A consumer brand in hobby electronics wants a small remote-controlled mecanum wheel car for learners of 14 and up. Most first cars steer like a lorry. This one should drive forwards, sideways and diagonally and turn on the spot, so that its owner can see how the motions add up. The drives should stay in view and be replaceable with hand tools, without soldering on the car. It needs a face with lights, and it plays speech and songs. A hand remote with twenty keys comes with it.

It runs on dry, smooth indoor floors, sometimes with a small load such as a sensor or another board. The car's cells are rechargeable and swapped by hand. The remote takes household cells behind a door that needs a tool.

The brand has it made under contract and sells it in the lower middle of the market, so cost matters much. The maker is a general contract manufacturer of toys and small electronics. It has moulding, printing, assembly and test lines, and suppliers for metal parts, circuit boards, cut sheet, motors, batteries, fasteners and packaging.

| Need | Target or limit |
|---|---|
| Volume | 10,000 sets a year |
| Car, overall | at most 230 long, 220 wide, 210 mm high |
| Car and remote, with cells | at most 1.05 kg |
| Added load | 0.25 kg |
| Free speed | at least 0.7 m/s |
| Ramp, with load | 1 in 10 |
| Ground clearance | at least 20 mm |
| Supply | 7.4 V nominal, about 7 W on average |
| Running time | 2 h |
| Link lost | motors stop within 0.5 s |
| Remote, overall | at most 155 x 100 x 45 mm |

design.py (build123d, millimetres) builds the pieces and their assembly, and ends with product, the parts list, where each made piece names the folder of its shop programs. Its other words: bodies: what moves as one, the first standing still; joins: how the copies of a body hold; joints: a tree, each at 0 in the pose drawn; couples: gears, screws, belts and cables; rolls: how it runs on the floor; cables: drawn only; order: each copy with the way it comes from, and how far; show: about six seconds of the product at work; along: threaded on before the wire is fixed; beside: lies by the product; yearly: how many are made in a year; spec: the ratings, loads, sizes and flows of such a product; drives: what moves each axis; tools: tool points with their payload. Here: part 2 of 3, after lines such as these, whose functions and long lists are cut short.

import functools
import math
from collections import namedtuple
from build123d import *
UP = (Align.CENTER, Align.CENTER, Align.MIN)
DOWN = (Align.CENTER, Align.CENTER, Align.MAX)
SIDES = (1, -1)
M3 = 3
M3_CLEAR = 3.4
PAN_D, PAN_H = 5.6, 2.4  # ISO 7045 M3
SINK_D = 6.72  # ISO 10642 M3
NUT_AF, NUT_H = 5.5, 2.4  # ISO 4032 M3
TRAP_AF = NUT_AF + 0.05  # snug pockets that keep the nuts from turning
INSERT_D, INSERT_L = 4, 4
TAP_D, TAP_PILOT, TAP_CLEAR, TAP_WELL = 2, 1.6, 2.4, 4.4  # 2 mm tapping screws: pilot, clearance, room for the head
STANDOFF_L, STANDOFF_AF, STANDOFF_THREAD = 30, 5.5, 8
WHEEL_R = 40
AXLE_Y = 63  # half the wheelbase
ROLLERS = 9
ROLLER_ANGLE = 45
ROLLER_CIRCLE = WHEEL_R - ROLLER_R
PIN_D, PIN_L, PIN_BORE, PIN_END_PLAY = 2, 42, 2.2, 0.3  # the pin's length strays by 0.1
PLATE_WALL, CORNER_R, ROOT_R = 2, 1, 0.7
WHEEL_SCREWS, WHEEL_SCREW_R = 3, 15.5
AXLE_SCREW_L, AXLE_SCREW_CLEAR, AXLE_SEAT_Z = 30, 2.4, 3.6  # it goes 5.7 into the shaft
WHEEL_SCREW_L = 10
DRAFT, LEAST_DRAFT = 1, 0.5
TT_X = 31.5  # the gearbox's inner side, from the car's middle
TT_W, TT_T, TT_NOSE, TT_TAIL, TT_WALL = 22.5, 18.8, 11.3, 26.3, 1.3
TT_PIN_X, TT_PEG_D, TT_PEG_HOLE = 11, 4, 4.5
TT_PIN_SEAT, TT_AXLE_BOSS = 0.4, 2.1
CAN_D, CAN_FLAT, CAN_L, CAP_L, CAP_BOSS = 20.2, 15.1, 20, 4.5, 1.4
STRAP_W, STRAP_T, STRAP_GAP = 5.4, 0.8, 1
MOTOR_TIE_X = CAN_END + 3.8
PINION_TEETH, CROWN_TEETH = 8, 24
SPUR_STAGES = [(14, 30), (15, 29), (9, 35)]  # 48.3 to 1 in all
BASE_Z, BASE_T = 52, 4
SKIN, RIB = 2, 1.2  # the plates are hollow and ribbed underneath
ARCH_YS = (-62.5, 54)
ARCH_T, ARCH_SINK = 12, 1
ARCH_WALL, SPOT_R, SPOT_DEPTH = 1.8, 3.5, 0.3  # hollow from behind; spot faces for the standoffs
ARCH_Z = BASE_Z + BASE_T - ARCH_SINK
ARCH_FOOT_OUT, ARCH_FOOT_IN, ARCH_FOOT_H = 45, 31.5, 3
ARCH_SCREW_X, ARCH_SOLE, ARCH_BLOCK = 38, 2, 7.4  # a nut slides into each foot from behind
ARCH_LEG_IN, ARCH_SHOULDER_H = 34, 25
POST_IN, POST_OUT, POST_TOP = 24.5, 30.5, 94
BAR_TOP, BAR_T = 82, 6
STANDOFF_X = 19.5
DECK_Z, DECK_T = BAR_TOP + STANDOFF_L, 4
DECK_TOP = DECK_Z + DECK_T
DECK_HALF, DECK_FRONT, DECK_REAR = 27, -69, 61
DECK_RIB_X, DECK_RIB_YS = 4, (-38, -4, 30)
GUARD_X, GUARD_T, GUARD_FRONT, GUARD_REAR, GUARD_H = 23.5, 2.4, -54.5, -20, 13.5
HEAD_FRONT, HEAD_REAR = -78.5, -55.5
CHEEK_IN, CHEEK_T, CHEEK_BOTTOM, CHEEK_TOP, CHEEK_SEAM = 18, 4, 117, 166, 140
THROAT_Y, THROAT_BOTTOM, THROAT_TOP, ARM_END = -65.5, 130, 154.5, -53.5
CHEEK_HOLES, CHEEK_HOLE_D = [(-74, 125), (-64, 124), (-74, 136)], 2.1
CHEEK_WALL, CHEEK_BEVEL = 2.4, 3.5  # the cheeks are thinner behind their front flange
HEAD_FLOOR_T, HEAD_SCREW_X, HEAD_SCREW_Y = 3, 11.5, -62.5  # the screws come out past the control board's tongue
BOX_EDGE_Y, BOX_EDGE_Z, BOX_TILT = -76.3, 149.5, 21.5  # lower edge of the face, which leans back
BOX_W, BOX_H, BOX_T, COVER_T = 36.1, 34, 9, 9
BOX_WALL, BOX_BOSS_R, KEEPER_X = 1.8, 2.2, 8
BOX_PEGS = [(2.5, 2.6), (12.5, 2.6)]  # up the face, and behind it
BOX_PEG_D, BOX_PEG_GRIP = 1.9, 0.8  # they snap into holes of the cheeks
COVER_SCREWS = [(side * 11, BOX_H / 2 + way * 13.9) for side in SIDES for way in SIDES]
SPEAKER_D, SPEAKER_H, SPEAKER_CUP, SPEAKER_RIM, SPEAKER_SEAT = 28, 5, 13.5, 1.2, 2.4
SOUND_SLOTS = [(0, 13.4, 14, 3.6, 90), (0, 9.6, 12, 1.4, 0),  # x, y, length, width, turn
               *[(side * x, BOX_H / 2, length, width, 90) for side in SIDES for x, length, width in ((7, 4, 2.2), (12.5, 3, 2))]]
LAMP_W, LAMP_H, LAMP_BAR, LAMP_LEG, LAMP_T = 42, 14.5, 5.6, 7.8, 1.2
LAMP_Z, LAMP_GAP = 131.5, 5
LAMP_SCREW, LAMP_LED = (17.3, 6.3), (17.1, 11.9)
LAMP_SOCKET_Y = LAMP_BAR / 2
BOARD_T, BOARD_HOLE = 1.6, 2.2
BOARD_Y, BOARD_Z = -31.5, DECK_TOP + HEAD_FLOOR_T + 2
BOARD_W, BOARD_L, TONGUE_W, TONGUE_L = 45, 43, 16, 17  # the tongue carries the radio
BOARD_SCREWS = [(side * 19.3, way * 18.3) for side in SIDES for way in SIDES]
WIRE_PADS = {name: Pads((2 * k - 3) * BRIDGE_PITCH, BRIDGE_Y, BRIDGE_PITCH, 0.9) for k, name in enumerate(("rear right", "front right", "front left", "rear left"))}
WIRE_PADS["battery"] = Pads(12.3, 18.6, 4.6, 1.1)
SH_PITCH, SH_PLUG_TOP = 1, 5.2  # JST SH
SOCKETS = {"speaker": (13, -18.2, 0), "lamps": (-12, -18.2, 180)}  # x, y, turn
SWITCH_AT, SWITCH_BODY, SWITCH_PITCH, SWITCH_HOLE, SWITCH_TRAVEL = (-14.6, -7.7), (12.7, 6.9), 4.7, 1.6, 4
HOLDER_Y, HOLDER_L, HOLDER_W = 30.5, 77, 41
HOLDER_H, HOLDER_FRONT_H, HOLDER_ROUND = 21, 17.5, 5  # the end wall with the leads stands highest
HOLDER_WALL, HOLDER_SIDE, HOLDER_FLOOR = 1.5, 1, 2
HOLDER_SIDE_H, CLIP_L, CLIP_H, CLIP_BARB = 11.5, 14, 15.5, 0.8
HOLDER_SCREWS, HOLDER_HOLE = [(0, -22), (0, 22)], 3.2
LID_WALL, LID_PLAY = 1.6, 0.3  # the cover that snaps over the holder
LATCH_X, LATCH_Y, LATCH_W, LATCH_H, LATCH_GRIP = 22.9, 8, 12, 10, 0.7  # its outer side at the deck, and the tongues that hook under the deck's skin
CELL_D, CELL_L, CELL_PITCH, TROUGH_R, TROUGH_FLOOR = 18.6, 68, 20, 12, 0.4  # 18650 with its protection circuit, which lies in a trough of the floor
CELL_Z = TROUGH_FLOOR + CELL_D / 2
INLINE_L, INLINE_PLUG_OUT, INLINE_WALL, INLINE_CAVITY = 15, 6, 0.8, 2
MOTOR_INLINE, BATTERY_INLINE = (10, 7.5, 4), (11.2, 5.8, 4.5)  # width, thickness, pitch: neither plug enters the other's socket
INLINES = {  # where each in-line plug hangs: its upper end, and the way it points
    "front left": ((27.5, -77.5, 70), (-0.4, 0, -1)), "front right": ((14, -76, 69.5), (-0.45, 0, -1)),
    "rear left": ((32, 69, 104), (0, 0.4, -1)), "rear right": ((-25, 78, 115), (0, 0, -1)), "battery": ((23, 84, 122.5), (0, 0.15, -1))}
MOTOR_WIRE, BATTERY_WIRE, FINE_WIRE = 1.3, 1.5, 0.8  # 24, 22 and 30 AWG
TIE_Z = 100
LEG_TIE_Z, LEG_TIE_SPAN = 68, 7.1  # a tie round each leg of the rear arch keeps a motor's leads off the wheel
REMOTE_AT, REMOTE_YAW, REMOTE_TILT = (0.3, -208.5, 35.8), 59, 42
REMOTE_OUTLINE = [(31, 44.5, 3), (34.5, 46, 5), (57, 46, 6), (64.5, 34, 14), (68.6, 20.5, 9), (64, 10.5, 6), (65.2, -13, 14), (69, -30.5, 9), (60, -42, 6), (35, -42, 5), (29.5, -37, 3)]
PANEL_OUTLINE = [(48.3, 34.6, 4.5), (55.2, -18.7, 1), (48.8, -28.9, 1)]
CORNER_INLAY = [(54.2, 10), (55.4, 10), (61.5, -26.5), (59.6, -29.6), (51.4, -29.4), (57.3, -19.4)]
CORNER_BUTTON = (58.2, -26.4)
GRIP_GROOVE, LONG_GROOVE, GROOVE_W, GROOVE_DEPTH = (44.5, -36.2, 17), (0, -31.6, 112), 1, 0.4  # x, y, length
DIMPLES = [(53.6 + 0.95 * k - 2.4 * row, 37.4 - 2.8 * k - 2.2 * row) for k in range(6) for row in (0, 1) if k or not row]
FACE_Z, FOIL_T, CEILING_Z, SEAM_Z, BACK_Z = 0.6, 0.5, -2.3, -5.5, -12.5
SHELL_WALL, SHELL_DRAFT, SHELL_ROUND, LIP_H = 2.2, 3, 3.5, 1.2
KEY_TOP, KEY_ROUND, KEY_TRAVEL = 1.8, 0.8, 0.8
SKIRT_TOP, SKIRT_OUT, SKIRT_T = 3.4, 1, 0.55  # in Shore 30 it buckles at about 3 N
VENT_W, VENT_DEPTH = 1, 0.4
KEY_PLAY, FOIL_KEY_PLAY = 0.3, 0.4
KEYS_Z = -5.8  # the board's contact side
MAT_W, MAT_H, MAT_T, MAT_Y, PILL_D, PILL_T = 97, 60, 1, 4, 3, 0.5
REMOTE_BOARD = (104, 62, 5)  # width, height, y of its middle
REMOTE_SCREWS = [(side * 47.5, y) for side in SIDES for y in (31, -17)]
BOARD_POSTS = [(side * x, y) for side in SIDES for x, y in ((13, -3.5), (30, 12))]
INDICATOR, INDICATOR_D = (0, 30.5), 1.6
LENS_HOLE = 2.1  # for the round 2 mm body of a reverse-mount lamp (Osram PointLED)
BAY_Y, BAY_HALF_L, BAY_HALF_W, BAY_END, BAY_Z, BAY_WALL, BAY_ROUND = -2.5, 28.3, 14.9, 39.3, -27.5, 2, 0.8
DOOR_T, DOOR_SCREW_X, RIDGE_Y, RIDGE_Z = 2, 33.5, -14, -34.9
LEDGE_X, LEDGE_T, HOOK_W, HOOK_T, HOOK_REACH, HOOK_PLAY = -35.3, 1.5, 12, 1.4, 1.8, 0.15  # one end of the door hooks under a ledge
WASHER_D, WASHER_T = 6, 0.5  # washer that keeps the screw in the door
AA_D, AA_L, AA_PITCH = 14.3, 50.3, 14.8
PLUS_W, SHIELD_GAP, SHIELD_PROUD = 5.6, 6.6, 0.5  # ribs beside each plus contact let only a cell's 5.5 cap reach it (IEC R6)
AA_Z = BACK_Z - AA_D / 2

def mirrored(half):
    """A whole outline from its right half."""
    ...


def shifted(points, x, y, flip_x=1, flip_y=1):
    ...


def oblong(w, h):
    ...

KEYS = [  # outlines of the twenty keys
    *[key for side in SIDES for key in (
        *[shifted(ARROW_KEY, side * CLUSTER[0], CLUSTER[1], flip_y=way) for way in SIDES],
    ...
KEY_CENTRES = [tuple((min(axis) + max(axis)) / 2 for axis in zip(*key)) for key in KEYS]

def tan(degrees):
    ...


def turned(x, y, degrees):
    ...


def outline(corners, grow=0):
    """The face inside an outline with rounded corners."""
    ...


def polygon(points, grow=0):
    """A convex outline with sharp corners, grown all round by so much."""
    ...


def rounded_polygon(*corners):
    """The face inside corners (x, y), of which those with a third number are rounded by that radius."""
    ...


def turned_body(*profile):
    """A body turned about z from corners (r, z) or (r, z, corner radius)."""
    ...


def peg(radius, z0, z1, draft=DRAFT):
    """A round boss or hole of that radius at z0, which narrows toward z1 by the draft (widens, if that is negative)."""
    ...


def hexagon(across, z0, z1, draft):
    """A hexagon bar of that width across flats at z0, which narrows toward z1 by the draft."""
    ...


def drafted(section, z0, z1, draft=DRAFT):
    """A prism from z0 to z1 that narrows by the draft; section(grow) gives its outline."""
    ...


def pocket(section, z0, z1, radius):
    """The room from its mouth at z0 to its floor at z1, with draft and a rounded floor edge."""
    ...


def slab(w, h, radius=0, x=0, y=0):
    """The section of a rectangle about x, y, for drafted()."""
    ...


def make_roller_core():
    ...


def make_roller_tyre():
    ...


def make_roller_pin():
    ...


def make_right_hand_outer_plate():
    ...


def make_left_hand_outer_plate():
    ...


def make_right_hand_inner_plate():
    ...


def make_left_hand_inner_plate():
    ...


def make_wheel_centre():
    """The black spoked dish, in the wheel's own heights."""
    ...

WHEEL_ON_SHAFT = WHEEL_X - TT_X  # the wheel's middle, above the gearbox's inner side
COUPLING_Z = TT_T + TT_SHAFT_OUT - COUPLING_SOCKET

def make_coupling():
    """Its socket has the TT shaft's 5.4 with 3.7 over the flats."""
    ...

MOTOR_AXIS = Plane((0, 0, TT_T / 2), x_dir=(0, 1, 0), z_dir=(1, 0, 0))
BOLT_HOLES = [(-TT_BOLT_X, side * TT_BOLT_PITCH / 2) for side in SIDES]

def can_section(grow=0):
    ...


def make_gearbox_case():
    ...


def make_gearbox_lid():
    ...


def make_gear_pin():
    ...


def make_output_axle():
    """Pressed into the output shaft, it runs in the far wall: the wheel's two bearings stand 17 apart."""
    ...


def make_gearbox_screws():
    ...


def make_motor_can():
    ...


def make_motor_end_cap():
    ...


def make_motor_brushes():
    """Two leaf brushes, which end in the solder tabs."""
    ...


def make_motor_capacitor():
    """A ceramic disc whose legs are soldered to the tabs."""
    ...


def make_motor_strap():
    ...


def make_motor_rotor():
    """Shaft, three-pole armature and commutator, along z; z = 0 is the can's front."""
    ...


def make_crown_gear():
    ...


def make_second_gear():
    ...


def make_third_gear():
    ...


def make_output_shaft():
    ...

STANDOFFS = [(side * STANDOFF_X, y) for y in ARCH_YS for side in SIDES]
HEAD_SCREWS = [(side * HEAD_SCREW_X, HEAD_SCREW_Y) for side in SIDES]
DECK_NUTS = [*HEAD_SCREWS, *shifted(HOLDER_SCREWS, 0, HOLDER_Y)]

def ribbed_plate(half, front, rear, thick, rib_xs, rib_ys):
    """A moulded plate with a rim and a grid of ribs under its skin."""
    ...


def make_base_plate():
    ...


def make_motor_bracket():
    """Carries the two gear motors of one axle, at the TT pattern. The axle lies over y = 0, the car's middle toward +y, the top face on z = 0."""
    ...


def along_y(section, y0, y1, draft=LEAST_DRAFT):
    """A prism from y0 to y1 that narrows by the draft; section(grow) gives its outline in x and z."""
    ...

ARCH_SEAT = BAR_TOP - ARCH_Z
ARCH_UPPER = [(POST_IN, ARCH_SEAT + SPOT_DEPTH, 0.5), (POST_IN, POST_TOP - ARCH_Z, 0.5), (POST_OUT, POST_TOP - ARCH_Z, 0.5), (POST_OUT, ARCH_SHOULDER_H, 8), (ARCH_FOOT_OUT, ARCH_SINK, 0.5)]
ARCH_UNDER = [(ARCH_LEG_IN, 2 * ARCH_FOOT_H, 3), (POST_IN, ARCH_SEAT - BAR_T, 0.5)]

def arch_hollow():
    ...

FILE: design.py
def make_arch():
    """Closed in front, hollow from behind; the soles lie on z = 0."""
    face, foot = ARCH_T / 2, [(ARCH_FOOT_OUT, -1, 0.5), (ARCH_FOOT_IN, -1, 0.5), (ARCH_FOOT_IN, ARCH_FOOT_H, 0.5)]
    with BuildPart() as arch:
        add(along_y(lambda grow: outline(mirrored([*ARCH_UPPER, *foot, *ARCH_UNDER]), grow + face * tan(LEAST_DRAFT)), face, -face))
        split(bisect_by=Plane.XY)
        add(arch_hollow(), mode=Mode.SUBTRACT)
        with Locations(*[(side * STANDOFF_X, 0, ARCH_SEAT + 1) for side in SIDES]):
            CounterBoreHole(M3_CLEAR / 2, SPOT_R, 1, BAR_T + 2)
        with Locations(*mirrored([(ARCH_SCREW_X, 0)])):
            Hole(M3_CLEAR / 2, ARCH_BLOCK - 1.4)
    return arch.part


def make_upper_deck():
    ceiling, boss_top = DECK_T - SKIN, BOARD_Z - DECK_Z
    with BuildPart() as guard:  # a wall beside the control board
        add(drafted(slab(GUARD_T, GUARD_REAR - GUARD_FRONT, y=(GUARD_FRONT + GUARD_REAR) / 2), DECK_T, DECK_T + GUARD_H))
        fillet(guard.edges().filter_by(Axis.X).group_by(Axis.Z)[-1], 3)
    with BuildPart() as deck:
        add(ribbed_plate(DECK_HALF, DECK_FRONT, DECK_REAR, DECK_T, (DECK_RIB_X, HEAD_SCREW_X, STANDOFF_X), DECK_RIB_YS))
        add([drafted(slab(LID_WALL + 1.1, LATCH_W + 0.6, x=side * (LATCH_X - 1.05), y=HOLDER_Y + LATCH_Y), DECK_T, 0) for side in SIDES], mode=Mode.SUBTRACT)  # for the cell cover's hooks
        with Locations(*mirrored([(GUARD_X + GUARD_T / 2, 0)])):
            add(guard.part)
        with Locations(*shifted(BOARD_SCREWS, 0, BOARD_Y)):
            add(peg(2.2, DECK_T, boss_top))
            add(peg(TAP_PILOT / 2, boss_top, DECK_T - 1, 0), mode=Mode.SUBTRACT)
        with Locations(*STANDOFFS):
            add(peg(SINK_D / 2, ceiling, 0))
        with Locations(*DECK_NUTS):  # pockets for the nuts
            add(hexagon(TRAP_AF + 2 * RIB, ceiling, 0, DRAFT), rotation=(0, 0, 30))
            add(hexagon(TRAP_AF, ceiling, 0, -LEAST_DRAFT), rotation=(0, 0, 30), mode=Mode.SUBTRACT)
            add(peg(M3_CLEAR / 2, DECK_T, ceiling, -DRAFT), mode=Mode.SUBTRACT)
        with Locations(*[(x, y, DECK_T) for x, y in STANDOFFS]):
            CounterSinkHole(M3_CLEAR / 2, SINK_D / 2, DECK_T, 90)
    return deck.part


BOX_PLANE = Plane((0, BOX_EDGE_Y, BOX_EDGE_Z), x_dir=(-1, 0, 0), z_dir=(0, *turned(1, 0, -BOX_TILT)))
PEG_HOLES = [tuple(BOX_PLANE.from_local_coords((0, up, back)))[1:] for up, back in BOX_PEGS]
HEAD_PLACE = Pos(0, HEAD_FRONT, DECK_TOP)
LAMP_SCREWS = [(side * LAMP_SCREW[0], LAMP_Z + way * (LAMP_GAP / 2 + LAMP_SCREW[1])) for way in SIDES for side in SIDES]
HEAD_SEAT = HEAD_FLOOR_T - (HEAD_SCREW_Y - HEAD_FRONT) * tan(LEAST_DRAFT)  # the floor's thickness at its screws


def in_head(points):
    """Points (y, z) of the car, as they lie in the head bracket."""
    return shifted(points, -HEAD_FRONT, -DECK_TOP)


def head_bracket_blank():
    """The bracket without what the mould's side cores form; all tapers toward the rear."""
    depth, reach, lean = HEAD_REAR - HEAD_FRONT, ARM_END - HEAD_FRONT, tan(LEAST_DRAFT)
    cheek = in_head([(HEAD_FRONT, CHEEK_BOTTOM), (HEAD_REAR, CHEEK_BOTTOM + depth * lean), (HEAD_REAR, THROAT_BOTTOM - depth * lean), (THROAT_Y, THROAT_BOTTOM),
                     (THROAT_Y, THROAT_TOP), (ARM_END, THROAT_TOP + depth * lean), (ARM_END, CHEEK_TOP - depth * lean),
                     (HEAD_FRONT + CHEEK_BEVEL, CHEEK_TOP), (HEAD_FRONT, CHEEK_TOP - CHEEK_BEVEL)])
    out, top = CHEEK_IN + CHEEK_T, CHEEK_TOP - DECK_TOP
    tall, lead_in = 3 * top, mirrored([(CHEEK_IN + 1.5, top + 1), (CHEEK_IN - 0.5, top - 3)])
    with BuildPart() as relief:  # leaves a pad for the speaker box and its pegs
        add(along_y(slab(2 * (out - CHEEK_WALL), tall), CHEEK_WALL, reach, -LEAST_DRAFT))
        with BuildSketch(Plane.YZ):
            (y0, z0), (y1, z1) = in_head(PEG_HOLES)
            add(outline([(-4, z0 - 3.4, 1), (y0 + 2.4, z0 - 3.2, 3), (y1 + 3.2, z1, 3), (y1 + 3.2, tall / 2, 1), (-4, tall / 2, 1)]))
        extrude(amount=out, both=True, mode=Mode.SUBTRACT)
    with BuildPart() as blank:
        with BuildSketch(Plane.YZ) as side:
            Polygon(*cheek, align=None)
            fillet(side.vertices().group_by(Axis.X)[-1], 4.5)
            fillet([v for v in side.vertices() if abs(v.X - depth) < 0.01], 2)
        extrude(amount=out, both=True)
        add([along_y(slab(2 * CHEEK_IN, tall), 0, reach, -LEAST_DRAFT), relief.part], mode=Mode.SUBTRACT)
        add(along_y(lambda grow: polygon(lead_in, grow), 0, reach, -LEAST_DRAFT), mode=Mode.SUBTRACT)  # the box's pegs spread the cheeks on it
        add(along_y(slab(2 * (out - 1.5), 2 * HEAD_FLOOR_T), 0, depth))
        split(bisect_by=Plane.XY)
        for x, z in shifted(LAMP_SCREWS, 0, -DECK_TOP):  # bosses for the lamp boards
            add(along_y(slab(6.4, 4.4, 2, x + math.copysign(1, x), z), 0, 7, DRAFT))
            with Locations(Location((x, 0, z), (90, 0, 0))):
                Hole(TAP_PILOT / 2, 5.5)
    return blank.part


def make_head_bracket():
    """Two cheeks on a floor; the origin lies under the middle of the floor's front edge."""
    out = CHEEK_IN + CHEEK_T
    with BuildPart() as bracket:
        add(head_bracket_blank())
        for side in SIDES:
            with Locations((side * out, 0, CHEEK_SEAM - DECK_TOP)):
                Box(0.8, 2 * (HEAD_REAR - HEAD_FRONT), 0.6, mode=Mode.SUBTRACT)  # seam
            for holes, depth in ((CHEEK_HOLES, CHEEK_WALL / 2), (PEG_HOLES, CHEEK_T)):
                with Locations(*[Location((side * out, y, z), (0, side * 90, 0)) for y, z in in_head(holes)]):
                    Hole(CHEEK_HOLE_D / 2, depth)
        with Locations(*shifted(HEAD_SCREWS, 0, -HEAD_FRONT)):
            Hole(M3_CLEAR / 2, HEAD_FLOOR_T)
    return bracket.part


def box_section(inset):
    return slab(BOX_W - 2 * inset, BOX_H - 2 * inset, 1, y=BOX_H / 2)


def make_speaker_box():
    """The face lies on z = 0, its lower edge on y = 0."""
    middle, nib_top = BOX_H / 2, SPEAKER_SEAT + SPEAKER_RIM
    with BuildPart() as box:
        add(drafted(box_section(0), BOX_T, 0))
        add(drafted(box_section(BOX_WALL), BOX_T, SPEAKER_SEAT), mode=Mode.SUBTRACT)
        with Locations((0, middle, SPEAKER_SEAT)):
            Box(BOX_W - BOX_WALL, RIB, SPEAKER_RIM, align=UP)  # nibs that centre the speaker
            Box(RIB, BOX_H - BOX_WALL, SPEAKER_RIM, align=UP)
            Cylinder(SPEAKER_D / 2 + 0.2, nib_top, align=UP, mode=Mode.SUBTRACT)
            Hole(SPEAKER_D / 2 - 2, 1)  # the cone's stroke
        with BuildSketch():
            for x, y, length, width, turn in SOUND_SLOTS:
                with Locations((x, y)):
                    SlotOverall(length, width, rotation=turn)
        extrude(amount=SPEAKER_SEAT, mode=Mode.SUBTRACT)
        with Locations(*COVER_SCREWS):
            add(peg(BOX_BOSS_R, BOX_T, SPEAKER_SEAT, -DRAFT))
            add(peg(TAP_PILOT / 2, BOX_T, SPEAKER_SEAT + 1, LEAST_DRAFT), mode=Mode.SUBTRACT)
        with Locations(*[Location((0, y, z), (0, side * 90, 0)) for side in SIDES for y, z in BOX_PEGS]):
            add(peg(BOX_PEG_D / 2, BOX_W / 2 - 0.3, BOX_W / 2 + BOX_PEG_GRIP))
    return box.part


def cover_body(inset):
    """The cover's rounded outside, or the room in it."""
    back = BOX_T + COVER_T
    half = [(BOX_H / 2 + 1.5, BOX_T - 3), (BOX_H / 2 - 2.5, back - 4), (BOX_H / 2 - 6.5, back)]
    with BuildPart() as body:
        with BuildSketch(Plane.YZ) as profile:
            add(polygon(shifted(mirrored(half), BOX_H / 2, 0), -inset))
            fillet(profile.vertices().group_by(Axis.Y)[1], 8 - inset)
        extrude(amount=BOX_W, both=True)
        add(drafted(slab(BOX_W - 2 * inset, 2 * BOX_H, y=BOX_H / 2), BOX_T, back + 1), mode=Mode.INTERSECT)
    return body.part


def screw_notches(grow, floor):
    """The room for the cover's screw heads, open toward the edge."""
    width = TAP_WELL - 0.2 + 2 * grow
    return [drafted(slab(width, width + 6, width / 2 - 0.1, x, y + math.copysign(3, y - BOX_H / 2)), floor, BOX_T + COVER_T + 1, -DRAFT) for x, y in COVER_SCREWS]


def lead_way():
    with BuildPart() as notch:
        with Locations((0, BOX_H, BOX_T)):
            Box(3.6, 10, 3, align=UP)
    return notch.part


def make_speaker_cover():
    """A rounded shell in the box's coordinates; four ribs locate it between the box's bosses, and stand just behind the speaker's glued rim."""
    rim, rib_l = SPEAKER_SEAT + SPEAKER_RIM + 0.4, 5.4
    ribs = [slab(RIB, rib_l, x=side * KEEPER_X, y=BOX_H / 2 + way * ((BOX_H - rib_l) / 2 - BOX_WALL - 0.15)) for side in SIDES for way in SIDES]
    with BuildPart() as room:
        add(cover_body(BOX_WALL))
        add([*screw_notches(1.7, BOX_T - 1), *[drafted(rib, BOX_T, BOX_T + COVER_T, -LEAST_DRAFT) for rib in ribs]], mode=Mode.SUBTRACT)
    with BuildPart() as cover:
        add(cover_body(0))
        add([room.part, lead_way(), *screw_notches(0, BOX_T + 2)], mode=Mode.SUBTRACT)
        add([drafted(rib, BOX_T, rim, LEAST_DRAFT) for rib in ribs])
        with Locations(*[(x, y, BOX_T) for x, y in COVER_SCREWS]):
            Hole(TAP_CLEAR / 2, 2)
    return cover.part


def make_cell_cover():
    """Lies over the battery holder, in its coordinates; the holder's own rear wall closes the end with the leads. Its tongues are pressed in to free the hooks."""
    front, top, inside = HOLDER_FRONT_H + LID_PLAY, HOLDER_H + LID_PLAY, LATCH_X - LID_WALL
    beside, cut = HOLDER_W / 2 + LID_PLAY, 0.62 * HOLDER_ROUND
    outer = rounded_polygon(*mirrored([(LATCH_X - (top + LID_WALL) * tan(DRAFT), top + LID_WALL, HOLDER_ROUND + LID_WALL), (LATCH_X, 0)]))
    room = rounded_polygon(*mirrored([(inside - (top + 1) * tan(DRAFT), top, HOLDER_ROUND), (inside, -1)]))
    mouth = polygon(mirrored([(beside - cut, front), (beside, front - cut), (beside + 0.3, -1)]))  # for the holder's lower front wall
    face, tip, catch = LATCH_X + 0.1, 0.2 - DECK_T, -SKIN - 0.1
    hook = [(inside + 0.2, 1), (face, 1), (face, catch), (face + LATCH_GRIP, catch), (face + LATCH_GRIP, catch - 0.4), (face - 0.3, tip), (inside + 0.2, tip)]
    with BuildPart() as cover:
        extrude(Plane.XZ.offset(HOLDER_L / 2) * outer, amount=HOLDER_L, dir=(0, 1, 0))
        add(drafted(slab(3 * HOLDER_W, HOLDER_L), -1, 2 * HOLDER_H), mode=Mode.INTERSECT)
        extrude(Plane.XZ.offset(HOLDER_INSIDE - 0.3) * room, amount=HOLDER_L, dir=(0, 1, 0), mode=Mode.SUBTRACT)
        extrude(Plane.XZ.offset(HOLDER_L / 2 + 1) * mouth, amount=3, dir=(0, 1, 0), mode=Mode.SUBTRACT)
        with Locations((0, LATCH_Y, 0)), GridLocations(0, LATCH_W + 2, 1, 2):
            Box(3 * HOLDER_W, 1, 2 * LATCH_H, mode=Mode.SUBTRACT)  # slits that free the tongues
        with BuildSketch(Plane.XZ.offset(-LATCH_Y)):
            add(polygon(hook))
            mirror(about=Plane.YZ)
        extrude(amount=LATCH_W / 2, both=True)
    return cover.part


# ================================================================ boards, bare
def control_board_outline():
    w, l = BOARD_W / 2, BOARD_L / 2
    return mirrored([(w, l, 2), (w, -l, 2), (TONGUE_W / 2, -l, 1), (TONGUE_W / 2, -l - TONGUE_L, 1)])


def lamp_board_outline():
    w = LAMP_W / 2
    return mirrored([(w - LAMP_LEG, LAMP_BAR, 0.8), (w - LAMP_LEG, LAMP_H, 0.8), (w, LAMP_H, 0.8), (w, 0, 0.8)])


def remote_board_outline():
    w, h, y = REMOTE_BOARD
    return [(*p, 3) for p in shifted(oblong(w, h), 0, y)]


SWITCH_PINS = [(SWITCH_AT[0] + k * SWITCH_PITCH, SWITCH_AT[1]) for k in (-1, 0, 1)]


def make_control_board():
    with BuildPart() as board:
        extrude(outline(control_board_outline()), amount=BOARD_T)
        with Locations(*BOARD_SCREWS):
            Hole(BOARD_HOLE / 2, BOARD_T)
        for x, y, pitch, hole in WIRE_PADS.values():
            with Locations((x, y)), GridLocations(pitch, 0, 2, 1):
                Hole(hole / 2, BOARD_T)
        with Locations(*SWITCH_PINS):
            Hole(SWITCH_HOLE / 2, BOARD_T)
    return board.part


def make_lamp_board():
    with BuildPart() as board:
        extrude(outline(lamp_board_outline()), amount=LAMP_T)
        with Locations(*mirrored([LAMP_SCREW])):
            Hole(BOARD_HOLE / 2, LAMP_T)
    return board.part


def make_remote_board():
    """The key contacts are on the underside, the parts on top."""
    with BuildPart() as board:
        extrude(outline(remote_board_outline()), amount=BOARD_T)
        with Locations(*REMOTE_SCREWS):
            Hole(BOARD_HOLE / 2, BOARD_T)
        with Locations(INDICATOR):
            Hole(LENS_HOLE / 2, BOARD_T)  # the lamp sinks in, and shines through
    return board.part


# ================================================================ remote
def shell_section(inset):
    return lambda grow: outline(mirrored(REMOTE_OUTLINE), grow - inset)


def shell_body(inset, to_z, rounding):
    """A shell's outside, or the room in it, from the seam to to_z."""
    with BuildPart() as body:
        extrude(Pos(0, 0, SEAM_Z) * shell_section(inset)(0), amount=to_z - SEAM_Z)
        draft(body.faces().filter_by(Plane.XY, reverse=True), Plane((0, 0, SEAM_Z), z_dir=(0, 0, to_z - SEAM_Z)), SHELL_DRAFT)
        fillet(body.faces().sort_by_distance((0, 0, 3 * to_z - 2 * SEAM_Z))[0].edges(), rounding)
    return body.part


def key_corners(key):
    return [(x, y, KEY_ROUND) for x, y in key]


def key_section(key, grow):
    return outline(key_corners(key), grow)


def make_remote_front():
    with BuildPart() as front:
        add(shell_body(0, FACE_Z, SHELL_ROUND))
        add(shell_body(SHELL_WALL, CEILING_Z, 1.2), mode=Mode.SUBTRACT)
        extrude(Pos(0, 0, SEAM_Z) * shell_section(1.1)(0), amount=LIP_H + 0.2, mode=Mode.SUBTRACT)  # rebate for the back's lip
        extrude(Pos(0, 0, -FOIL_T) * outline(mirrored(PANEL_OUTLINE), 0.2), amount=2, mode=Mode.SUBTRACT)
        extrude([Pos(0, 0, CEILING_Z) * key_section(key, KEY_PLAY) for key in KEYS], amount=4, mode=Mode.SUBTRACT)
        with Locations(INDICATOR):
            Hole(INDICATOR_D / 2, 4)
        with BuildSketch(Plane.XY.offset(FACE_Z)):  # sunk corner ornaments, grooves and grip dimples
            Polygon(*CORNER_INLAY[::-1], align=None)
            with Locations(CORNER_BUTTON):
                Circle(1.8, mode=Mode.SUBTRACT)
            with Locations(GRIP_GROOVE[:2]):
                SlotOverall(GRIP_GROOVE[2], GROOVE_W)
            with Locations(*DIMPLES):
                Circle(0.55)
            mirror(about=Plane.YZ)
            with Locations(LONG_GROOVE[:2]):
                SlotOverall(LONG_GROOVE[2], GROOVE_W)
        extrude(amount=-GROOVE_DEPTH, mode=Mode.SUBTRACT)
        for way in SIDES:  # ribs that hold the mat's edges down
            add(drafted(slab(80, RIB, y=MAT_Y + way * (MAT_H / 2 - 0.8)), CEILING_Z, KEYS_Z + MAT_T))
        with Locations(*REMOTE_SCREWS):
            add(peg(2.3, CEILING_Z, KEYS_Z))
            add(peg(TAP_PILOT / 2, KEYS_Z, CEILING_Z + 1, 0), mode=Mode.SUBTRACT)
    return front.part


def bay_section(half_l, half_w, x=0, radius=1):
    return slab(2 * half_l, 2 * half_w, radius, x, BAY_Y)


CONTACT_X, CONTACT_TAB = BAY_HALF_L - 0.2, 3
CONTACT_SLOTS = [(side * (BAY_HALF_L - 0.5), BAY_Y + way * AA_PITCH / 2) for side in SIDES for way in SIDES]
AA_END = CONTACT_X - 1  # where a cell's plus cap bears
SHIELD_END = AA_Z - 2
DOOR_SCREW, DOOR_END = (DOOR_SCREW_X, BAY_Y), LEDGE_X + HOOK_PLAY
SCREW_SEAT_Z = -9.8


def hook_room():
    """The room behind the door's ledge, which opens into the shell so that the mould's core forms it."""
    outer = BAY_WALL - BAY_END
    with BuildPart() as room:
        loft([Pos(0, 0, z) * bay_section((inner - end) / 2, BAY_HALF_W + wider, (inner + end) / 2, 0)(0)
              for z, end, inner, wider in ((BACK_Z + 2, outer - 0.4, LEDGE_X + 1.4, 0.5), (BAY_Z + LEDGE_T, outer - 0.2, LEDGE_X, 0.3))], ruled=True)
    return room.part


def make_remote_back():
    floor, board, end_half = BACK_Z + 2, KEYS_Z - BOARD_T, BAY_END - BAY_WALL - DOOR_SCREW_X - 0.1
    flare = (BACK_Z - BAY_Z) * tan(DRAFT)
    with BuildPart() as back:
        add(shell_body(0, BACK_Z, SHELL_ROUND))
        extrude(Pos(0, 0, SEAM_Z) * shell_section(1.25)(0), amount=LIP_H)
        extrude(Pos(0, 0, SEAM_Z) * shell_section(SHELL_WALL)(0), amount=LIP_H, mode=Mode.SUBTRACT)
        add(shell_body(SHELL_WALL, floor, 1.5), mode=Mode.SUBTRACT)
        add(drafted(bay_section(BAY_END, BAY_HALF_W + BAY_WALL, radius=3), BACK_Z, BAY_Z))  # cell bay
        fillet(back.faces().filter_by(Plane.XY).sort_by_distance((0, 2 * BAY_HALF_W, BACK_Z))[0].inner_wires()[0].edges(), CORNER_R)
        add(pocket(bay_section(BAY_HALF_L, BAY_HALF_W)(flare), BAY_Z, BACK_Z, BAY_ROUND), mode=Mode.SUBTRACT)
        for side in SIDES:
            add(pocket(bay_section(end_half, BAY_HALF_W, side * DOOR_SCREW_X)(flare), BAY_Z, BACK_Z, BAY_ROUND), mode=Mode.SUBTRACT)
            cell_y, front = BAY_Y + side * AA_PITCH / 2, AA_END - SHIELD_PROUD - (BACK_Z - AA_Z) * tan(DRAFT)
            with Locations((side * (front + 1.3), cell_y)), GridLocations(0, SHIELD_GAP + RIB, 1, 2):
                add(drafted(slab(2.6, RIB + 0.2), BACK_Z, SHIELD_END))
            with BuildSketch(Plane.XY.offset(BACK_Z)):  # polarity marks
                with Locations((20, cell_y), (-20, cell_y)):
                    Rectangle(5, 1)
                with Locations((side * 20, cell_y)):
                    Rectangle(1, 5)
            extrude(amount=0.3, mode=Mode.SUBTRACT)
        with Locations((LEDGE_X, BAY_Y, BAY_Z)):
            Box(BAY_END + LEDGE_X - BAY_WALL / 2 - 0.5, 2 * BAY_HALF_W + 1, LEDGE_T, align=(Align.MAX, Align.CENTER, Align.MIN))
        add(hook_room(), mode=Mode.SUBTRACT)
        with Locations(DOOR_SCREW):
            add(drafted(slab(2 * end_half + 1.2, 2 * INSERT_D), BACK_Z, BAY_Z + WASHER_T))
            add(peg(INSERT_D / 2, BAY_Z, BAY_Z + INSERT_L + 3, 0), mode=Mode.SUBTRACT)
            add(peg(INSERT_D / 2 + 0.2, floor, BAY_Z + INSERT_L + 4.5), mode=Mode.SUBTRACT)
        with Locations(*[(x, y, floor) for x, y in CONTACT_SLOTS]):
            Box(1, CONTACT_TAB + 0.3, 2 + BAY_ROUND, align=DOWN, mode=Mode.SUBTRACT)
        with Locations(*BOARD_POSTS):
            add(peg(1.3, floor, board))
        with Locations(*REMOTE_SCREWS):
            add(turned_body((0, floor), (3.8, floor), (3.7, floor + 1.5), (2.6, board), (0, board)))
            add(peg(TAP_WELL / 2, BACK_Z, SCREW_SEAT_Z), mode=Mode.SUBTRACT)
            add(peg(TAP_CLEAR / 2, BACK_Z, board, 0), mode=Mode.SUBTRACT)
    return back.part


def make_cell_door():
    """A hook at one end and a captive screw at the other, so that it fits one way; the remote leans on its finger ridge."""
    outside, toe, end = BAY_Z - DOOR_T, BAY_Z + LEDGE_T + HOOK_PLAY, BAY_END - 0.3
    hook = [(HOOK_T, BAY_Z), (HOOK_T - 0.1, toe + HOOK_T), (-HOOK_REACH, toe + HOOK_T), (-HOOK_REACH, toe), (0, toe), (0, BAY_Z)]
    with BuildPart() as door:
        add(drafted(bay_section((end - DOOR_END) / 2, BAY_HALF_W + BAY_WALL - 0.3, (end + DOOR_END) / 2, 2.7), BAY_Z, outside, SHELL_DRAFT))
        with BuildSketch(Plane.XZ.offset(-BAY_Y)):
            Polygon(*shifted(hook, DOOR_END, 0), align=None)
        extrude(amount=HOOK_W / 2, both=True)
        for way in SIDES:  # lips that locate it in the bay
            add(drafted(slab(40, 1.2, y=BAY_Y + way * (BAY_HALF_W - 0.55)), BAY_Z, BAY_Z + 1.5, SHELL_DRAFT))
        add(drafted(slab(50, 2, 0.9, y=RIDGE_Y), outside, RIDGE_Z, SHELL_DRAFT))
        with Locations((*DOOR_SCREW, BAY_Z)):
            Hole(M3_CLEAR / 2, DOOR_T)
    return door.part


def make_face_foil():
    with BuildPart() as foil:
        extrude(outline(mirrored(PANEL_OUTLINE)), amount=FOIL_T)
        extrude([key_section(key, FOIL_KEY_PLAY) for key in KEYS], amount=FOIL_T, mode=Mode.SUBTRACT)
        with Locations(INDICATOR):
            Hole(INDICATOR_D / 2, FOIL_T)
    return foil.part


def make_key_mat():
    """Each key stands on a thin skirt, over a carbon pill; z = 0 lies on the board."""
    slope = SKIRT_OUT / (SKIRT_TOP - MAT_T)
    lean = math.degrees(math.atan(slope))
    with BuildPart() as mat:
        with BuildSketch():
            with Locations((0, MAT_Y)):
                RectangleRounded(MAT_W, MAT_H, 3)
            with Locations(*[(x + math.copysign(3, x), y) for x, y in REMOTE_SCREWS]):
                SlotOverall(11.4, 5.4, mode=Mode.SUBTRACT)
            with Locations(INDICATOR):
                Circle(1.2, mode=Mode.SUBTRACT)
        extrude(amount=MAT_T)
        add([drafted(lambda grow: key_section(key, grow + SKIRT_OUT), MAT_T, SKIRT_TOP, lean) for key in KEYS])
        extrude([Pos(0, 0, SKIRT_TOP) * key_section(key, 0) for key in KEYS], amount=KEY_TOP - KEYS_Z - SKIRT_TOP)
        add([drafted(lambda grow: key_section(key, grow + SKIRT_TOP * slope - SKIRT_T), 0, SKIRT_TOP, lean) for key in KEYS], mode=Mode.SUBTRACT)
        with BuildSketch():  # grooves that let the air out from under a pressed key
            for x, y in KEY_CENTRES:
                if x > 0:
                    with Locations((0, y)):
                        Rectangle(2 * x, VENT_W)
        extrude(amount=VENT_DEPTH, mode=Mode.SUBTRACT)
        with Locations(*[(x, y, SKIRT_TOP) for x, y in KEY_CENTRES]):
            Cylinder(PILL_D / 2 + 0.3, SKIRT_TOP - KEY_TRAVEL - PILL_T, align=DOWN)  # posts for the pills
    return mat.part


# ================================================================ bought parts
def make_key_pill():
    with BuildPart() as pill:
        Cylinder(PILL_D / 2, PILL_T, align=UP)
    return pill.part


def cross_recess(head_d, top):
    with BuildPart() as recess:
        with Locations((0, 0, top)):
            for turn in (0, 90):
                Box(0.55 * head_d, 0.13 * head_d, 0.25 * head_d, rotation=(0, 0, turn), align=DOWN)
    return recess.part


def pan_screw(d, length, head_d, head_h, point):
    with BuildPart() as screw:
        Cylinder(head_d / 2, head_h, align=UP)
        fillet(screw.edges().group_by(Axis.Z)[-1], 0.5 * head_h)
        add(turned_body((0, 0), (d / 2, 0), (d / 2, point - length), (max(d / 2 - point, 0.2), -length), (0, -length)))
        add(cross_recess(head_d, head_h), mode=Mode.SUBTRACT)
    return screw.part


def make_motor_bolt():
    return pan_screw(M3, 25, PAN_D, PAN_H, 0.35)


def make_bracket_screw():
    return pan_screw(M3, 16, PAN_D, PAN_H, 0.35)


def make_standoff_screw():
    return pan_screw(M3, 12, PAN_D, PAN_H, 0.35)


def make_short_pan_screw():
    return pan_screw(M3, 8, PAN_D, PAN_H, 0.35)


def make_retaining_washer():
    """Its bore grips the screw's thread."""
    with BuildPart() as washer:
        Cylinder(WASHER_D / 2, WASHER_T, align=UP)
        Hole(M3 / 2, WASHER_T)
    return washer.part


def tapping_screw(length):
    return pan_screw(TAP_D, length, 3.8, 1.65, 1.6)


def make_short_tapping_screw():
    return tapping_screw(6)


def make_remote_screw():
    return tapping_screw(8)


def make_wheel_screw():
    return tapping_screw(WHEEL_SCREW_L)


def make_axle_screw():
    return tapping_screw(AXLE_SCREW_L)


def make_frame_screw():
    length = 8
    with BuildPart() as screw:
        add(turned_body((0, 0), (SINK_D / 2, 0), (M3 / 2, (M3 - SINK_D) / 2), (M3 / 2, 0.3 - length), (1.2, -length), (0, -length)))
        add(hexagon(2, 0, -1.3, 0), mode=Mode.SUBTRACT)
    return screw.part


def hexagon_stock(across, length):
    with BuildPart() as stock:
        Cylinder(0.59 * across, length, align=UP)
        chamfer(stock.edges().filter_by(GeomType.CIRCLE), 0.08 * across)
        add(hexagon(across, 0, length, 0), mode=Mode.INTERSECT)
    return stock.part


def make_nut():
    with BuildPart() as nut:
        add(hexagon_stock(NUT_AF, NUT_H))
        Hole(M3 / 2, NUT_H)
    return nut.part


def make_standoff():
    with BuildPart() as standoff:
        add(hexagon_stock(STANDOFF_AF, STANDOFF_L), rotation=(0, 0, 30))
        with Locations((0, 0, 0), (0, 0, STANDOFF_L)):
            Hole(M3 / 2, STANDOFF_THREAD)
    return standoff.part


def make_insert():
    with BuildPart() as insert:
        Cylinder(INSERT_D / 2, INSERT_L, align=DOWN)
        Hole(M3 / 2, INSERT_L)
    return insert.part


def cell(d, length):
    with BuildPart() as can:
        Cylinder(d / 2, length - 1.2, align=UP)
        chamfer(can.edges().filter_by(GeomType.CIRCLE), 0.4)
        Cylinder(0.18 * d, length, align=UP)
    return can.part


def make_lithium_cell():
    return cell(CELL_D, CELL_L)


def make_remote_cell():
    return cell(AA_D, AA_L)


def contact_spring(radius, length):
    """A conical coil along z."""
    coil = Helix(pitch=length / 3, height=length, radius=radius, cone_angle=-math.degrees(math.atan(0.45 * radius / length)))
    with BuildPart() as spring:
        with BuildSketch(Plane(coil @ 0, z_dir=coil % 0)):
            Circle(0.3)
        sweep(path=coil, is_frenet=True)
    return spring.part


HOLDER_INSIDE = HOLDER_L / 2 - HOLDER_WALL
CELL_END = HOLDER_INSIDE - 1.2  # where a cell's plus cap bears
HOLDER_LEADS = Pos(0, HOLDER_INSIDE, CELL_Z - 6) * Rot(-90, 0, 0)  # they leave the backs of the rear plates

def make_battery_holder():
    """Each cell snaps in between a clip on the side wall and one on the middle wall."""
    wall, middle, jaw = HOLDER_W / 2 - HOLDER_SIDE, 0.5, CELL_D / 2 - CLIP_BARB
    barb_z = CELL_Z + math.sqrt((CELL_D / 2)**2 - jaw**2) + 0.05
    with BuildPart() as tray:
        Box(HOLDER_W, 2 * HOLDER_INSIDE, HOLDER_FLOOR, align=UP)
        with Locations(*[Location((side * CELL_PITCH / 2, 0, TROUGH_FLOOR + TROUGH_R), (90, 0, 0)) for side in SIDES]):
            Cylinder(TROUGH_R, HOLDER_L, mode=Mode.SUBTRACT)
        with GridLocations(HOLDER_W - HOLDER_SIDE, 0, 2, 1):
            Box(HOLDER_SIDE, 2 * HOLDER_INSIDE, HOLDER_SIDE_H, align=UP)
        Box(2 * middle, 2 * CLIP_L, HOLDER_SIDE_H, align=UP)
        for end, height in ((1, HOLDER_H), (-1, HOLDER_FRONT_H)):
            section = rounded_polygon(*mirrored([(HOLDER_W / 2, height, HOLDER_ROUND), (HOLDER_W / 2, 0)]))
            extrude(Plane.XZ.offset(-end * HOLDER_INSIDE) * section, amount=HOLDER_WALL, dir=(0, end, 0))
        with BuildSketch(Plane.XZ):
            for back, face, tip in ((HOLDER_W / 2, wall, CELL_PITCH / 2 + jaw), (0, middle, CELL_PITCH / 2 - jaw)):
                add(polygon([(back, HOLDER_FLOOR), (face, HOLDER_FLOOR), (face, CELL_Z + 1.6), (tip, barb_z), (face, CLIP_H), (back, CLIP_H)]))
            mirror(about=Plane.YZ)
        extrude(amount=CLIP_L / 2, both=True)
        with Locations(*[(x, y, HOLDER_FLOOR) for x, y in HOLDER_SCREWS]):
            CounterSinkHole(HOLDER_HOLE / 2, SINK_D / 2, HOLDER_FLOOR, 90)
        with Locations(HOLDER_LEADS), GridLocations(CELL_PITCH, 0, 2, 1):
            Hole(0.8, HOLDER_WALL)
    return tray.part


def make_holder_contacts():
    """Two plates with leads at the rear, a bridge at the front; the cells lie head to tail, and press each spring from 9.5 to half of that."""
    plate = HOLDER_INSIDE - 0.2
    with BuildPart() as contacts:
        with Locations(*[(side * CELL_PITCH / 2, plate, CELL_Z) for side in SIDES]):
            Box(14, 0.4, 14)
        with Locations((0, -plate, CELL_Z + 3)):
            Box(CELL_PITCH + 14, 0.4, 7)
        with Locations(*[(side * CELL_PITCH / 2, -plate, CELL_Z) for side in SIDES]):
            Box(14, 0.4, 14)
        with Locations(*[Location((side * CELL_PITCH / 2, side * (CELL_END + 0.5), CELL_Z), (90, 0, 0)) for side in SIDES]):
            Cylinder(3, 1)
        with Locations(*[Location((side * CELL_PITCH / 2, -side * (plate - 0.2), CELL_Z), (-side * 90, 0, 0)) for side in SIDES]):
            add(contact_spring(5.5, plate - 0.2 + CELL_END - CELL_L))
    return contacts.part


def remote_contact(ways, springs):
    """Contact plates on x = 0, facing -x, each with a tab that is pushed through the bay's roof and folded over. The cells press the springs from 8 to 4.7."""
    with BuildPart() as contact:
        if len(ways) > 1:
            with Locations((0, 0, SHIELD_END - 0.4)):
                Box(0.4, AA_PITCH, 3.4, align=DOWN)  # the bridge passes the end of a rib
        for way, spring in zip(ways, springs):
            y = way * AA_PITCH / 2
            with Locations((0, y, BACK_Z - BAY_ROUND)):
                Box(0.4, 11 if spring else PLUS_W, 12.2, align=DOWN)
                Box(0.4, CONTACT_TAB, 2 + BAY_ROUND, align=UP)
            with Locations((1.3, y, BACK_Z + 2)):
                Box(3, CONTACT_TAB, 0.4, align=UP)
            with Locations(Location((-0.2, y, AA_Z), (0, -90, 0))):
                add(contact_spring(4.4, CONTACT_X - 0.2 + AA_END - AA_L) if spring else peg(2.5, 0, 0.8, 30))
    return contact.part


def make_bridge_contact():
    return remote_contact((1, -1), (False, True))


def make_plus_contact():
    return remote_contact((0,), (False,))


def make_minus_contact():
    return remote_contact((0,), (True,))


def make_speaker_basket():
    """The rim's front lies on z = 0, the magnet toward -z."""
    r = SPEAKER_D / 2
    with BuildPart() as basket:
        add(turned_body((0, -2.6), (r - 3.4, -2.6), (r - 2.6, -0.6), (r - 2, -0.6), (r - 2, 0), (r, 0), (r, -SPEAKER_RIM), (r - 2.2, -SPEAKER_RIM), (r - 3, -3.1),
                        (SPEAKER_CUP / 2, -3.1), (SPEAKER_CUP / 2, -SPEAKER_H), (0, -SPEAKER_H)))
        with PolarLocations(9, 6):
            Hole(1.1, SPEAKER_H)
        with Locations((0, -9, -3.1)):
            Box(5, 3, 0.8, align=DOWN)  # solder pads
    return basket.part


def make_speaker_cone():
    r = SPEAKER_D / 2 - 2
    line = [(r, -0.6), (r - 2.6, -0.5), (SPEAKER_CUP * 0.36, -2), (SPEAKER_CUP * 0.2, -1.1), (0, -0.8)]
    with BuildPart() as cone:
        add(turned_body(*line, *[(x, z + 0.25) for x, z in reversed(line)]))
    return cone.part


def sh_socket(poles):
    """JST BM..B-SRSS."""
    with BuildPart() as socket:
        Box(poles * SH_PITCH + 2.4, 3.2, 4.2, align=UP)
        with Locations((0, 0, 1)):
            Box(poles * SH_PITCH + 1, 2, 4, align=UP, mode=Mode.SUBTRACT)
    return socket.part


def sh_plug(poles):
    """JST SHR-..V, in its socket's coordinates."""
    with BuildPart() as plug:
        with Locations((0, 0, 1)):
            Box(poles * SH_PITCH + 1, 2, SH_PLUG_TOP - 1, align=UP)
        with Locations((0, 0, SH_PLUG_TOP)):
            Box(poles * SH_PITCH + 3, 2.8, 0.8, align=DOWN)  # grip
    return plug.part


def make_speaker_socket():
    return sh_socket(2)


def make_speaker_plug():
    return sh_plug(2)


def make_lamp_socket():
    return sh_socket(4)


def make_lamp_plug():
    return sh_plug(4)


def wire_socket(width, thick, pitch):
    """Two-pole wire-to-wire housing; its wires enter at z = 0, its mouth is toward +z."""
    with BuildPart() as socket:
        with BuildSketch():
            RectangleRounded(width, thick, 1)
        extrude(amount=INLINE_L)
        with Locations((0, 0, INLINE_L)):
            Box(width - 2 * INLINE_WALL, thick - 2 * INLINE_WALL, 7, align=DOWN, mode=Mode.SUBTRACT)
        with Locations((0, thick / 2, INLINE_L - 2)):
            Box(2.6, 1.6, 2)  # catch
        with GridLocations(pitch, 0, 2, 1):
            Hole(INLINE_CAVITY / 2, INLINE_L)
    return socket.part


def wire_plug(width, thick, pitch):
    with BuildPart() as plug:
        with Locations((0, 0, INLINE_L - 7)):
            Box(width - 2 * INLINE_WALL, thick - 2 * INLINE_WALL, 7, align=UP)
        with BuildSketch(Plane.XY.offset(INLINE_L)):
            RectangleRounded(width - 0.6, thick - 0.6, 1)
        extrude(amount=INLINE_PLUG_OUT)
        with Locations((0, thick / 2 + 1.3, INLINE_L - 0.5)):
            Box(4, 0.8, 9)  # latch arm
            with Locations((0, -0.9, 2.5)):
                Box(4, 1.6, 1.5)
        with GridLocations(pitch, 0, 2, 1):
            Hole(INLINE_CAVITY / 2, INLINE_L + INLINE_PLUG_OUT)
    return plug.part


def make_inline_socket():
    return wire_socket(*MOTOR_INLINE)


def make_inline_plug():
    return wire_plug(*MOTOR_INLINE)


def make_battery_socket():
    return wire_socket(*BATTERY_INLINE)


def make_battery_plug():
    return wire_plug(*BATTERY_INLINE)


def make_switch_body():
    with BuildPart() as body:
        Box(*SWITCH_BODY, 8, align=UP)
        with Locations((0, 0, 8)):
            Box(4.1 + SWITCH_TRAVEL, 3.2, 1, align=DOWN, mode=Mode.SUBTRACT)
        with GridLocations(SWITCH_PITCH, 0, 3, 1):
            Box(1.2, 0.4, 3.2, align=DOWN)
    return body.part


def make_switch_lever():
    with BuildPart() as lever:
        with Locations((-SWITCH_TRAVEL / 2, 0, 7.05)):
            Box(4, 3, 5, align=UP)
    return lever.part


def make_cable_tie():
    """Drawn closed round a standoff, at the origin, and the leads in front of it."""
    with BuildPart() as tie:
        with BuildSketch():
            with Locations((0, -2.3)):
                SlotCenterToCenter(4.6, 8.4, rotation=90)
                SlotCenterToCenter(4.6, 6.4, rotation=90, mode=Mode.SUBTRACT)
        extrude(amount=1.25, both=True)
        with Locations((3.6, 0)):
            Box(3.6, 5, 4.7, align=(Align.MIN, Align.CENTER, Align.CENTER))
    return tie.part


def make_leg_tie():
    """Drawn closed round an arch's leg, which runs along z; it pinches two leads on the leg's outer face, x = 0. Its head lies behind the leg."""
    half = [(MOTOR_WIRE, ARCH_T / 4), (0, ARCH_T / 2), (-LEG_TIE_SPAN, ARCH_T / 2)]
    bundle = polygon([*half, *shifted(half[::-1], 0, 0, flip_y=-1)])
    with BuildPart() as tie:
        with BuildSketch():
            offset(bundle, amount=1)
            add(bundle, mode=Mode.SUBTRACT)
        extrude(amount=1.25, both=True)
        with Locations((-LEG_TIE_SPAN / 2, ARCH_T / 2 + 0.4)):
            Box(5, 3.6, 4.7, align=(Align.CENTER, Align.MIN, Align.CENTER))
    return tie.part


def make_motor_tie():
    """Drawn closed round a motor's can and strap, in the gear motor's coordinates; it pinches the two leads beside the strap."""
    flat, strap = CAN_FLAT / 2, CAN_FLAT / 2 + STRAP_GAP + STRAP_T
    corner = math.sqrt((CAN_D / 2)**2 - flat**2)
    with BuildSketch() as bundle:
        add(can_section())
        Polygon(*mirrored([(STRAP_W / 2, strap), (corner, flat), (corner, -flat), (STRAP_W / 2, -strap)])[::-1], align=None)
    with BuildPart() as tie:
        with BuildSketch(MOTOR_AXIS.offset(MOTOR_TIE_X)):
            offset(bundle.sketch, amount=1)
            add(bundle.sketch, mode=Mode.SUBTRACT)
        extrude(amount=1.25, both=True)
        with Locations((MOTOR_TIE_X, 0, TT_T / 2 - strap - 0.4)):
            Box(4.7, 5, 3.6, align=DOWN)
    return tie.part


# ================================================================ places
CORNERS = {  # side, end, and how far the wheel is turned
    "front left": (1, -1, 31), "front right": (-1, -1, 79), "rear left": (1, 1, 33), "rear right": (-1, 1, 32)}
FLIP = Rot(180, 0, 0)
REMOTE = Pos(*REMOTE_AT) * Rot(0, 0, REMOTE_YAW) * Rot(REMOTE_TILT, 0, 0)
BOX = BOX_PLANE.location
BOARD = Pos(0, BOARD_Y, BOARD_Z)
HOLDER = Pos(0, HOLDER_Y, DECK_TOP)
SPEAKER = BOX * Pos(0, BOX_H / 2, SPEAKER_SEAT) * FLIP
LAMPS = [Pos(0, HEAD_FRONT, LAMP_Z) * Rot(90, 0, 0) * Rot(0, 0, turn) * Pos(0, LAMP_GAP / 2) for turn in (0, 180)]
LAMP_SOCKETS = [place * Pos(0, LAMP_SOCKET_Y, LAMP_T) for place in LAMPS]
SWITCH = BOARD * Pos(*SWITCH_AT, BOARD_T)


def hand(corner):
    side, end, _ = CORNERS[corner]
    return -side * end


def motor_place(corner):
    side, end, _ = CORNERS[corner]
    return Plane((side * TT_X, end * AXLE_Y, WHEEL_R), x_dir=(0, end, 0), z_dir=(side, 0, 0)).location


def gear_turns(corner):
    """How far output shaft, third, second and crown gear and rotor are turned, so that their teeth mesh."""
    turns, toward = [CORNERS[corner][2]], 180
    for small, large in SPUR_STAGES[::-1]:
        turns.append(toward + 180 + 180 / small - (turns[-1] - toward) * large / small)
        toward = 180 - toward
    turns.append(270 + 180 / PINION_TEETH + (180 - turns[-1]) * CROWN_TEETH / PINION_TEETH)
    return turns


def gear_place(corner, k):
    if k == 4:
        return motor_place(corner) * MOTOR_AXIS.offset(-TT_TAIL).location * Rot(0, 0, gear_turns(corner)[k])
    return motor_place(corner) * Pos(-TT_PIN_X * (k % 2), 0) * Rot(0, 0, gear_turns(corner)[k])


def wheel_place(corner):
    return gear_place(corner, 0) * Pos(0, 0, WHEEL_ON_SHAFT)


def roller_places(corner):
    return [wheel_place(corner) * Rot(0, 0, k * 360 / ROLLERS) * Pos(ROLLER_CIRCLE, 0) * Rot(-hand(corner) * ROLLER_ANGLE, 0, 0) for k in range(ROLLERS)]


def socket_place(name):
    x, y, turn = SOCKETS[name]
    return BOARD * Pos(x, y, BOARD_T) * Rot(0, 0, turn)


def inline_place(name):
    top, way = INLINES[name]
    return Plane(top, x_dir=Vector(0, 1, 0).cross(Vector(way)), z_dir=way).location


def leg_tie_place(side):
    """On the outer face of the rear arch's leg, where its draft leaves it widest; x points out of that face."""
    slope = (ARCH_FOOT_OUT - POST_OUT) / (ARCH_SHOULDER_H - ARCH_SINK)
    x = POST_OUT + (ARCH_Z + ARCH_SHOULDER_H - LEG_TIE_Z) * slope
    turn = 90 - side * (90 + math.degrees(math.atan(slope)))
    return Pos(side * x, ARCH_YS[1], LEG_TIE_Z) * Rot(0, turn, 0) * Pos(ARCH_T / 2 * tan(LEAST_DRAFT), 0)


if __name__ == "__main__":
    core, tyre, pin, centre, coupling = make_roller_core(), make_roller_tyre(), make_roller_pin(), make_wheel_centre(), make_coupling()
    right_outer, left_outer = make_right_hand_outer_plate(), make_left_hand_outer_plate()
    right_inner, left_inner = make_right_hand_inner_plate(), make_left_hand_inner_plate()
    case, lid, gear_pin, can, end_cap = make_gearbox_case(), make_gearbox_lid(), make_gear_pin(), make_motor_can(), make_motor_end_cap()
    brushes, strap, capacitor, rotor = make_motor_brushes(), make_motor_strap(), make_motor_capacitor(), make_motor_rotor()
    crown, second, third, output = make_crown_gear(), make_second_gear(), make_third_gear(), make_output_shaft()
    bracket, arch, standoff, lamp_board = make_motor_bracket(), make_arch(), make_standoff(), make_lamp_board()
    motor_bolt, bracket_screw, standoff_screw = make_motor_bolt(), make_bracket_screw(), make_standoff_screw()
    sunk_screw, nut = make_frame_screw(), make_nut()
    pill, motor_tie, short_pan_screw, case_screws, axle = make_key_pill(), make_motor_tie(), make_short_pan_screw(), make_gearbox_screws(), make_output_axle()
    short_screw, remote_screw, wheel_screw, axle_screw = make_short_tapping_screw(), make_remote_screw(), make_wheel_screw(), make_axle_screw()
    inline_socket, inline_plug, leg_tie = make_inline_socket(), make_inline_plug(), make_leg_tie()
    lithium_cell, remote_cell, lamp_socket, lamp_plug = make_lithium_cell(), make_remote_cell(), make_lamp_socket(), make_lamp_plug()
    motors = [motor_place(c) for c in CORNERS]
    rollers = [place for c in CORNERS for place in roller_places(c)]
    assembly = Compound(children=[
        Pos(0, 0, BASE_Z) * make_base_plate(),  # Base plate-1
        *[Rot(0, 0, turn) * Pos(0, -AXLE_Y, BASE_Z) * bracket for turn in (0, 180)],  # Motor bracket
        *[Pos(0, y, ARCH_Z) * arch for y in ARCH_YS],  # Arch
        *[Pos(x, y, BAR_TOP) * Rot(0, 0, 30) * standoff for x, y in STANDOFFS],  # Standoff
        Pos(0, 0, DECK_Z) * make_upper_deck(),  # Upper deck-1
        HEAD_PLACE * make_head_bracket(),  # Head bracket-1
        BOX * make_speaker_box(),  # Speaker box-1
        BOX * make_speaker_cover(),  # Speaker cover-1
        SPEAKER * make_speaker_basket(),  # Speaker-1
        SPEAKER * make_speaker_cone(),  # Speaker cone-1
        *[place * lamp_board for place in LAMPS],  # Lamp board
        *[place * lamp_socket for place in (*LAMP_SOCKETS, socket_place("lamps"))],  # Lamp socket
        *[place * lamp_plug for place in (*LAMP_SOCKETS, socket_place("lamps"))],  # Lamp plug
        BOARD * make_control_board(),  # Control board-1
        socket_place("speaker") * make_speaker_socket(),  # Speaker socket-1
        socket_place("speaker") * make_speaker_plug(),  # Speaker plug-1
        SWITCH * make_switch_body(),  # Power switch-1
        SWITCH * make_switch_lever(),  # Switch lever-1
        HOLDER * make_battery_holder(),  # Battery holder-1
        HOLDER * make_holder_contacts(),  # Holder contacts-1
        HOLDER * make_cell_cover(),  # Cell cover-1
        *[HOLDER * Pos(side * CELL_PITCH / 2, side * (CELL_END - CELL_L), CELL_Z) * Rot(-side * 90, 0, 0) * lithium_cell for side in SIDES],  # Battery cell
        *[inline_place(c) * inline_socket for c in CORNERS],  # Inline socket
        *[inline_place(c) * inline_plug for c in CORNERS],  # Inline plug
        inline_place("battery") * make_battery_socket(),  # Battery socket-1
        inline_place("battery") * make_battery_plug(),  # Battery plug-1
        Pos(*STANDOFFS[0], TIE_Z) * make_cable_tie(),  # Cable tie-1
        *[leg_tie_place(side) * leg_tie for side in SIDES],  # Leg tie
        *[place * case for place in motors],  # Gearbox case
        *[place * lid for place in motors],  # Gearbox lid
        *[place * case_screws for place in motors],  # Gearbox screws
        *[place * Pos(-TT_PIN_X, 0, TT_PIN_SEAT) * gear_pin for place in motors],  # Gear pin
        *[place * can for place in motors],  # Motor can
        *[place * end_cap for place in motors],  # Motor end cap
        *[place * brushes for place in motors],  # Motor brushes
        *[place * strap for place in motors],  # Motor strap
        *[place * capacitor for place in motors],  # Motor capacitor
        *[place * motor_tie for place in motors],  # Motor tie
        *[gear_place(c, 4) * rotor for c in CORNERS],  # Motor rotor
        *[gear_place(c, 3) * crown for c in CORNERS],  # Crown gear
        *[gear_place(c, 2) * second for c in CORNERS],  # Second gear
        *[gear_place(c, 1) * third for c in CORNERS],  # Third gear
        *[gear_place(c, 0) * output for c in CORNERS],  # Output shaft
        *[gear_place(c, 0) * Pos(0, 0, TT_PIN_SEAT) * axle for c in CORNERS],  # Output axle
        *[gear_place(c, 0) * Pos(0, 0, COUPLING_Z) * coupling for c in CORNERS],  # Coupling
        *[wheel_place(c) * right_outer for c in CORNERS if hand(c) > 0],  # Right-hand outer plate
        *[wheel_place(c) * left_outer for c in CORNERS if hand(c) < 0],  # Left-hand outer plate
        *[wheel_place(c) * FLIP * right_inner for c in CORNERS if hand(c) > 0],  # Right-hand inner plate
        *[wheel_place(c) * FLIP * left_inner for c in CORNERS if hand(c) < 0],  # Left-hand inner plate
        *[wheel_place(c) * centre for c in CORNERS],  # Wheel centre
        *[place * core for place in rollers],  # Roller core
        *[place * tyre for place in rollers],  # Roller tyre
        *[place * Pos(0, 0, -PIN_L / 2) * pin for place in rollers],  # Roller pin
        *[wheel_place(c) * Pos(0, 0, AXLE_SEAT_Z) * axle_screw for c in CORNERS],  # Axle screw
        *[wheel_place(c) * FLIP * spot * Pos(0, 0, PLATE_WALL) * wheel_screw for c in CORNERS for spot in PolarLocations(WHEEL_SCREW_R, WHEEL_SCREWS)],  # Wheel screw
        *[place * Pos(x, y, TT_T) * motor_bolt for place in motors for x, y in BOLT_HOLES],  # Motor bolt
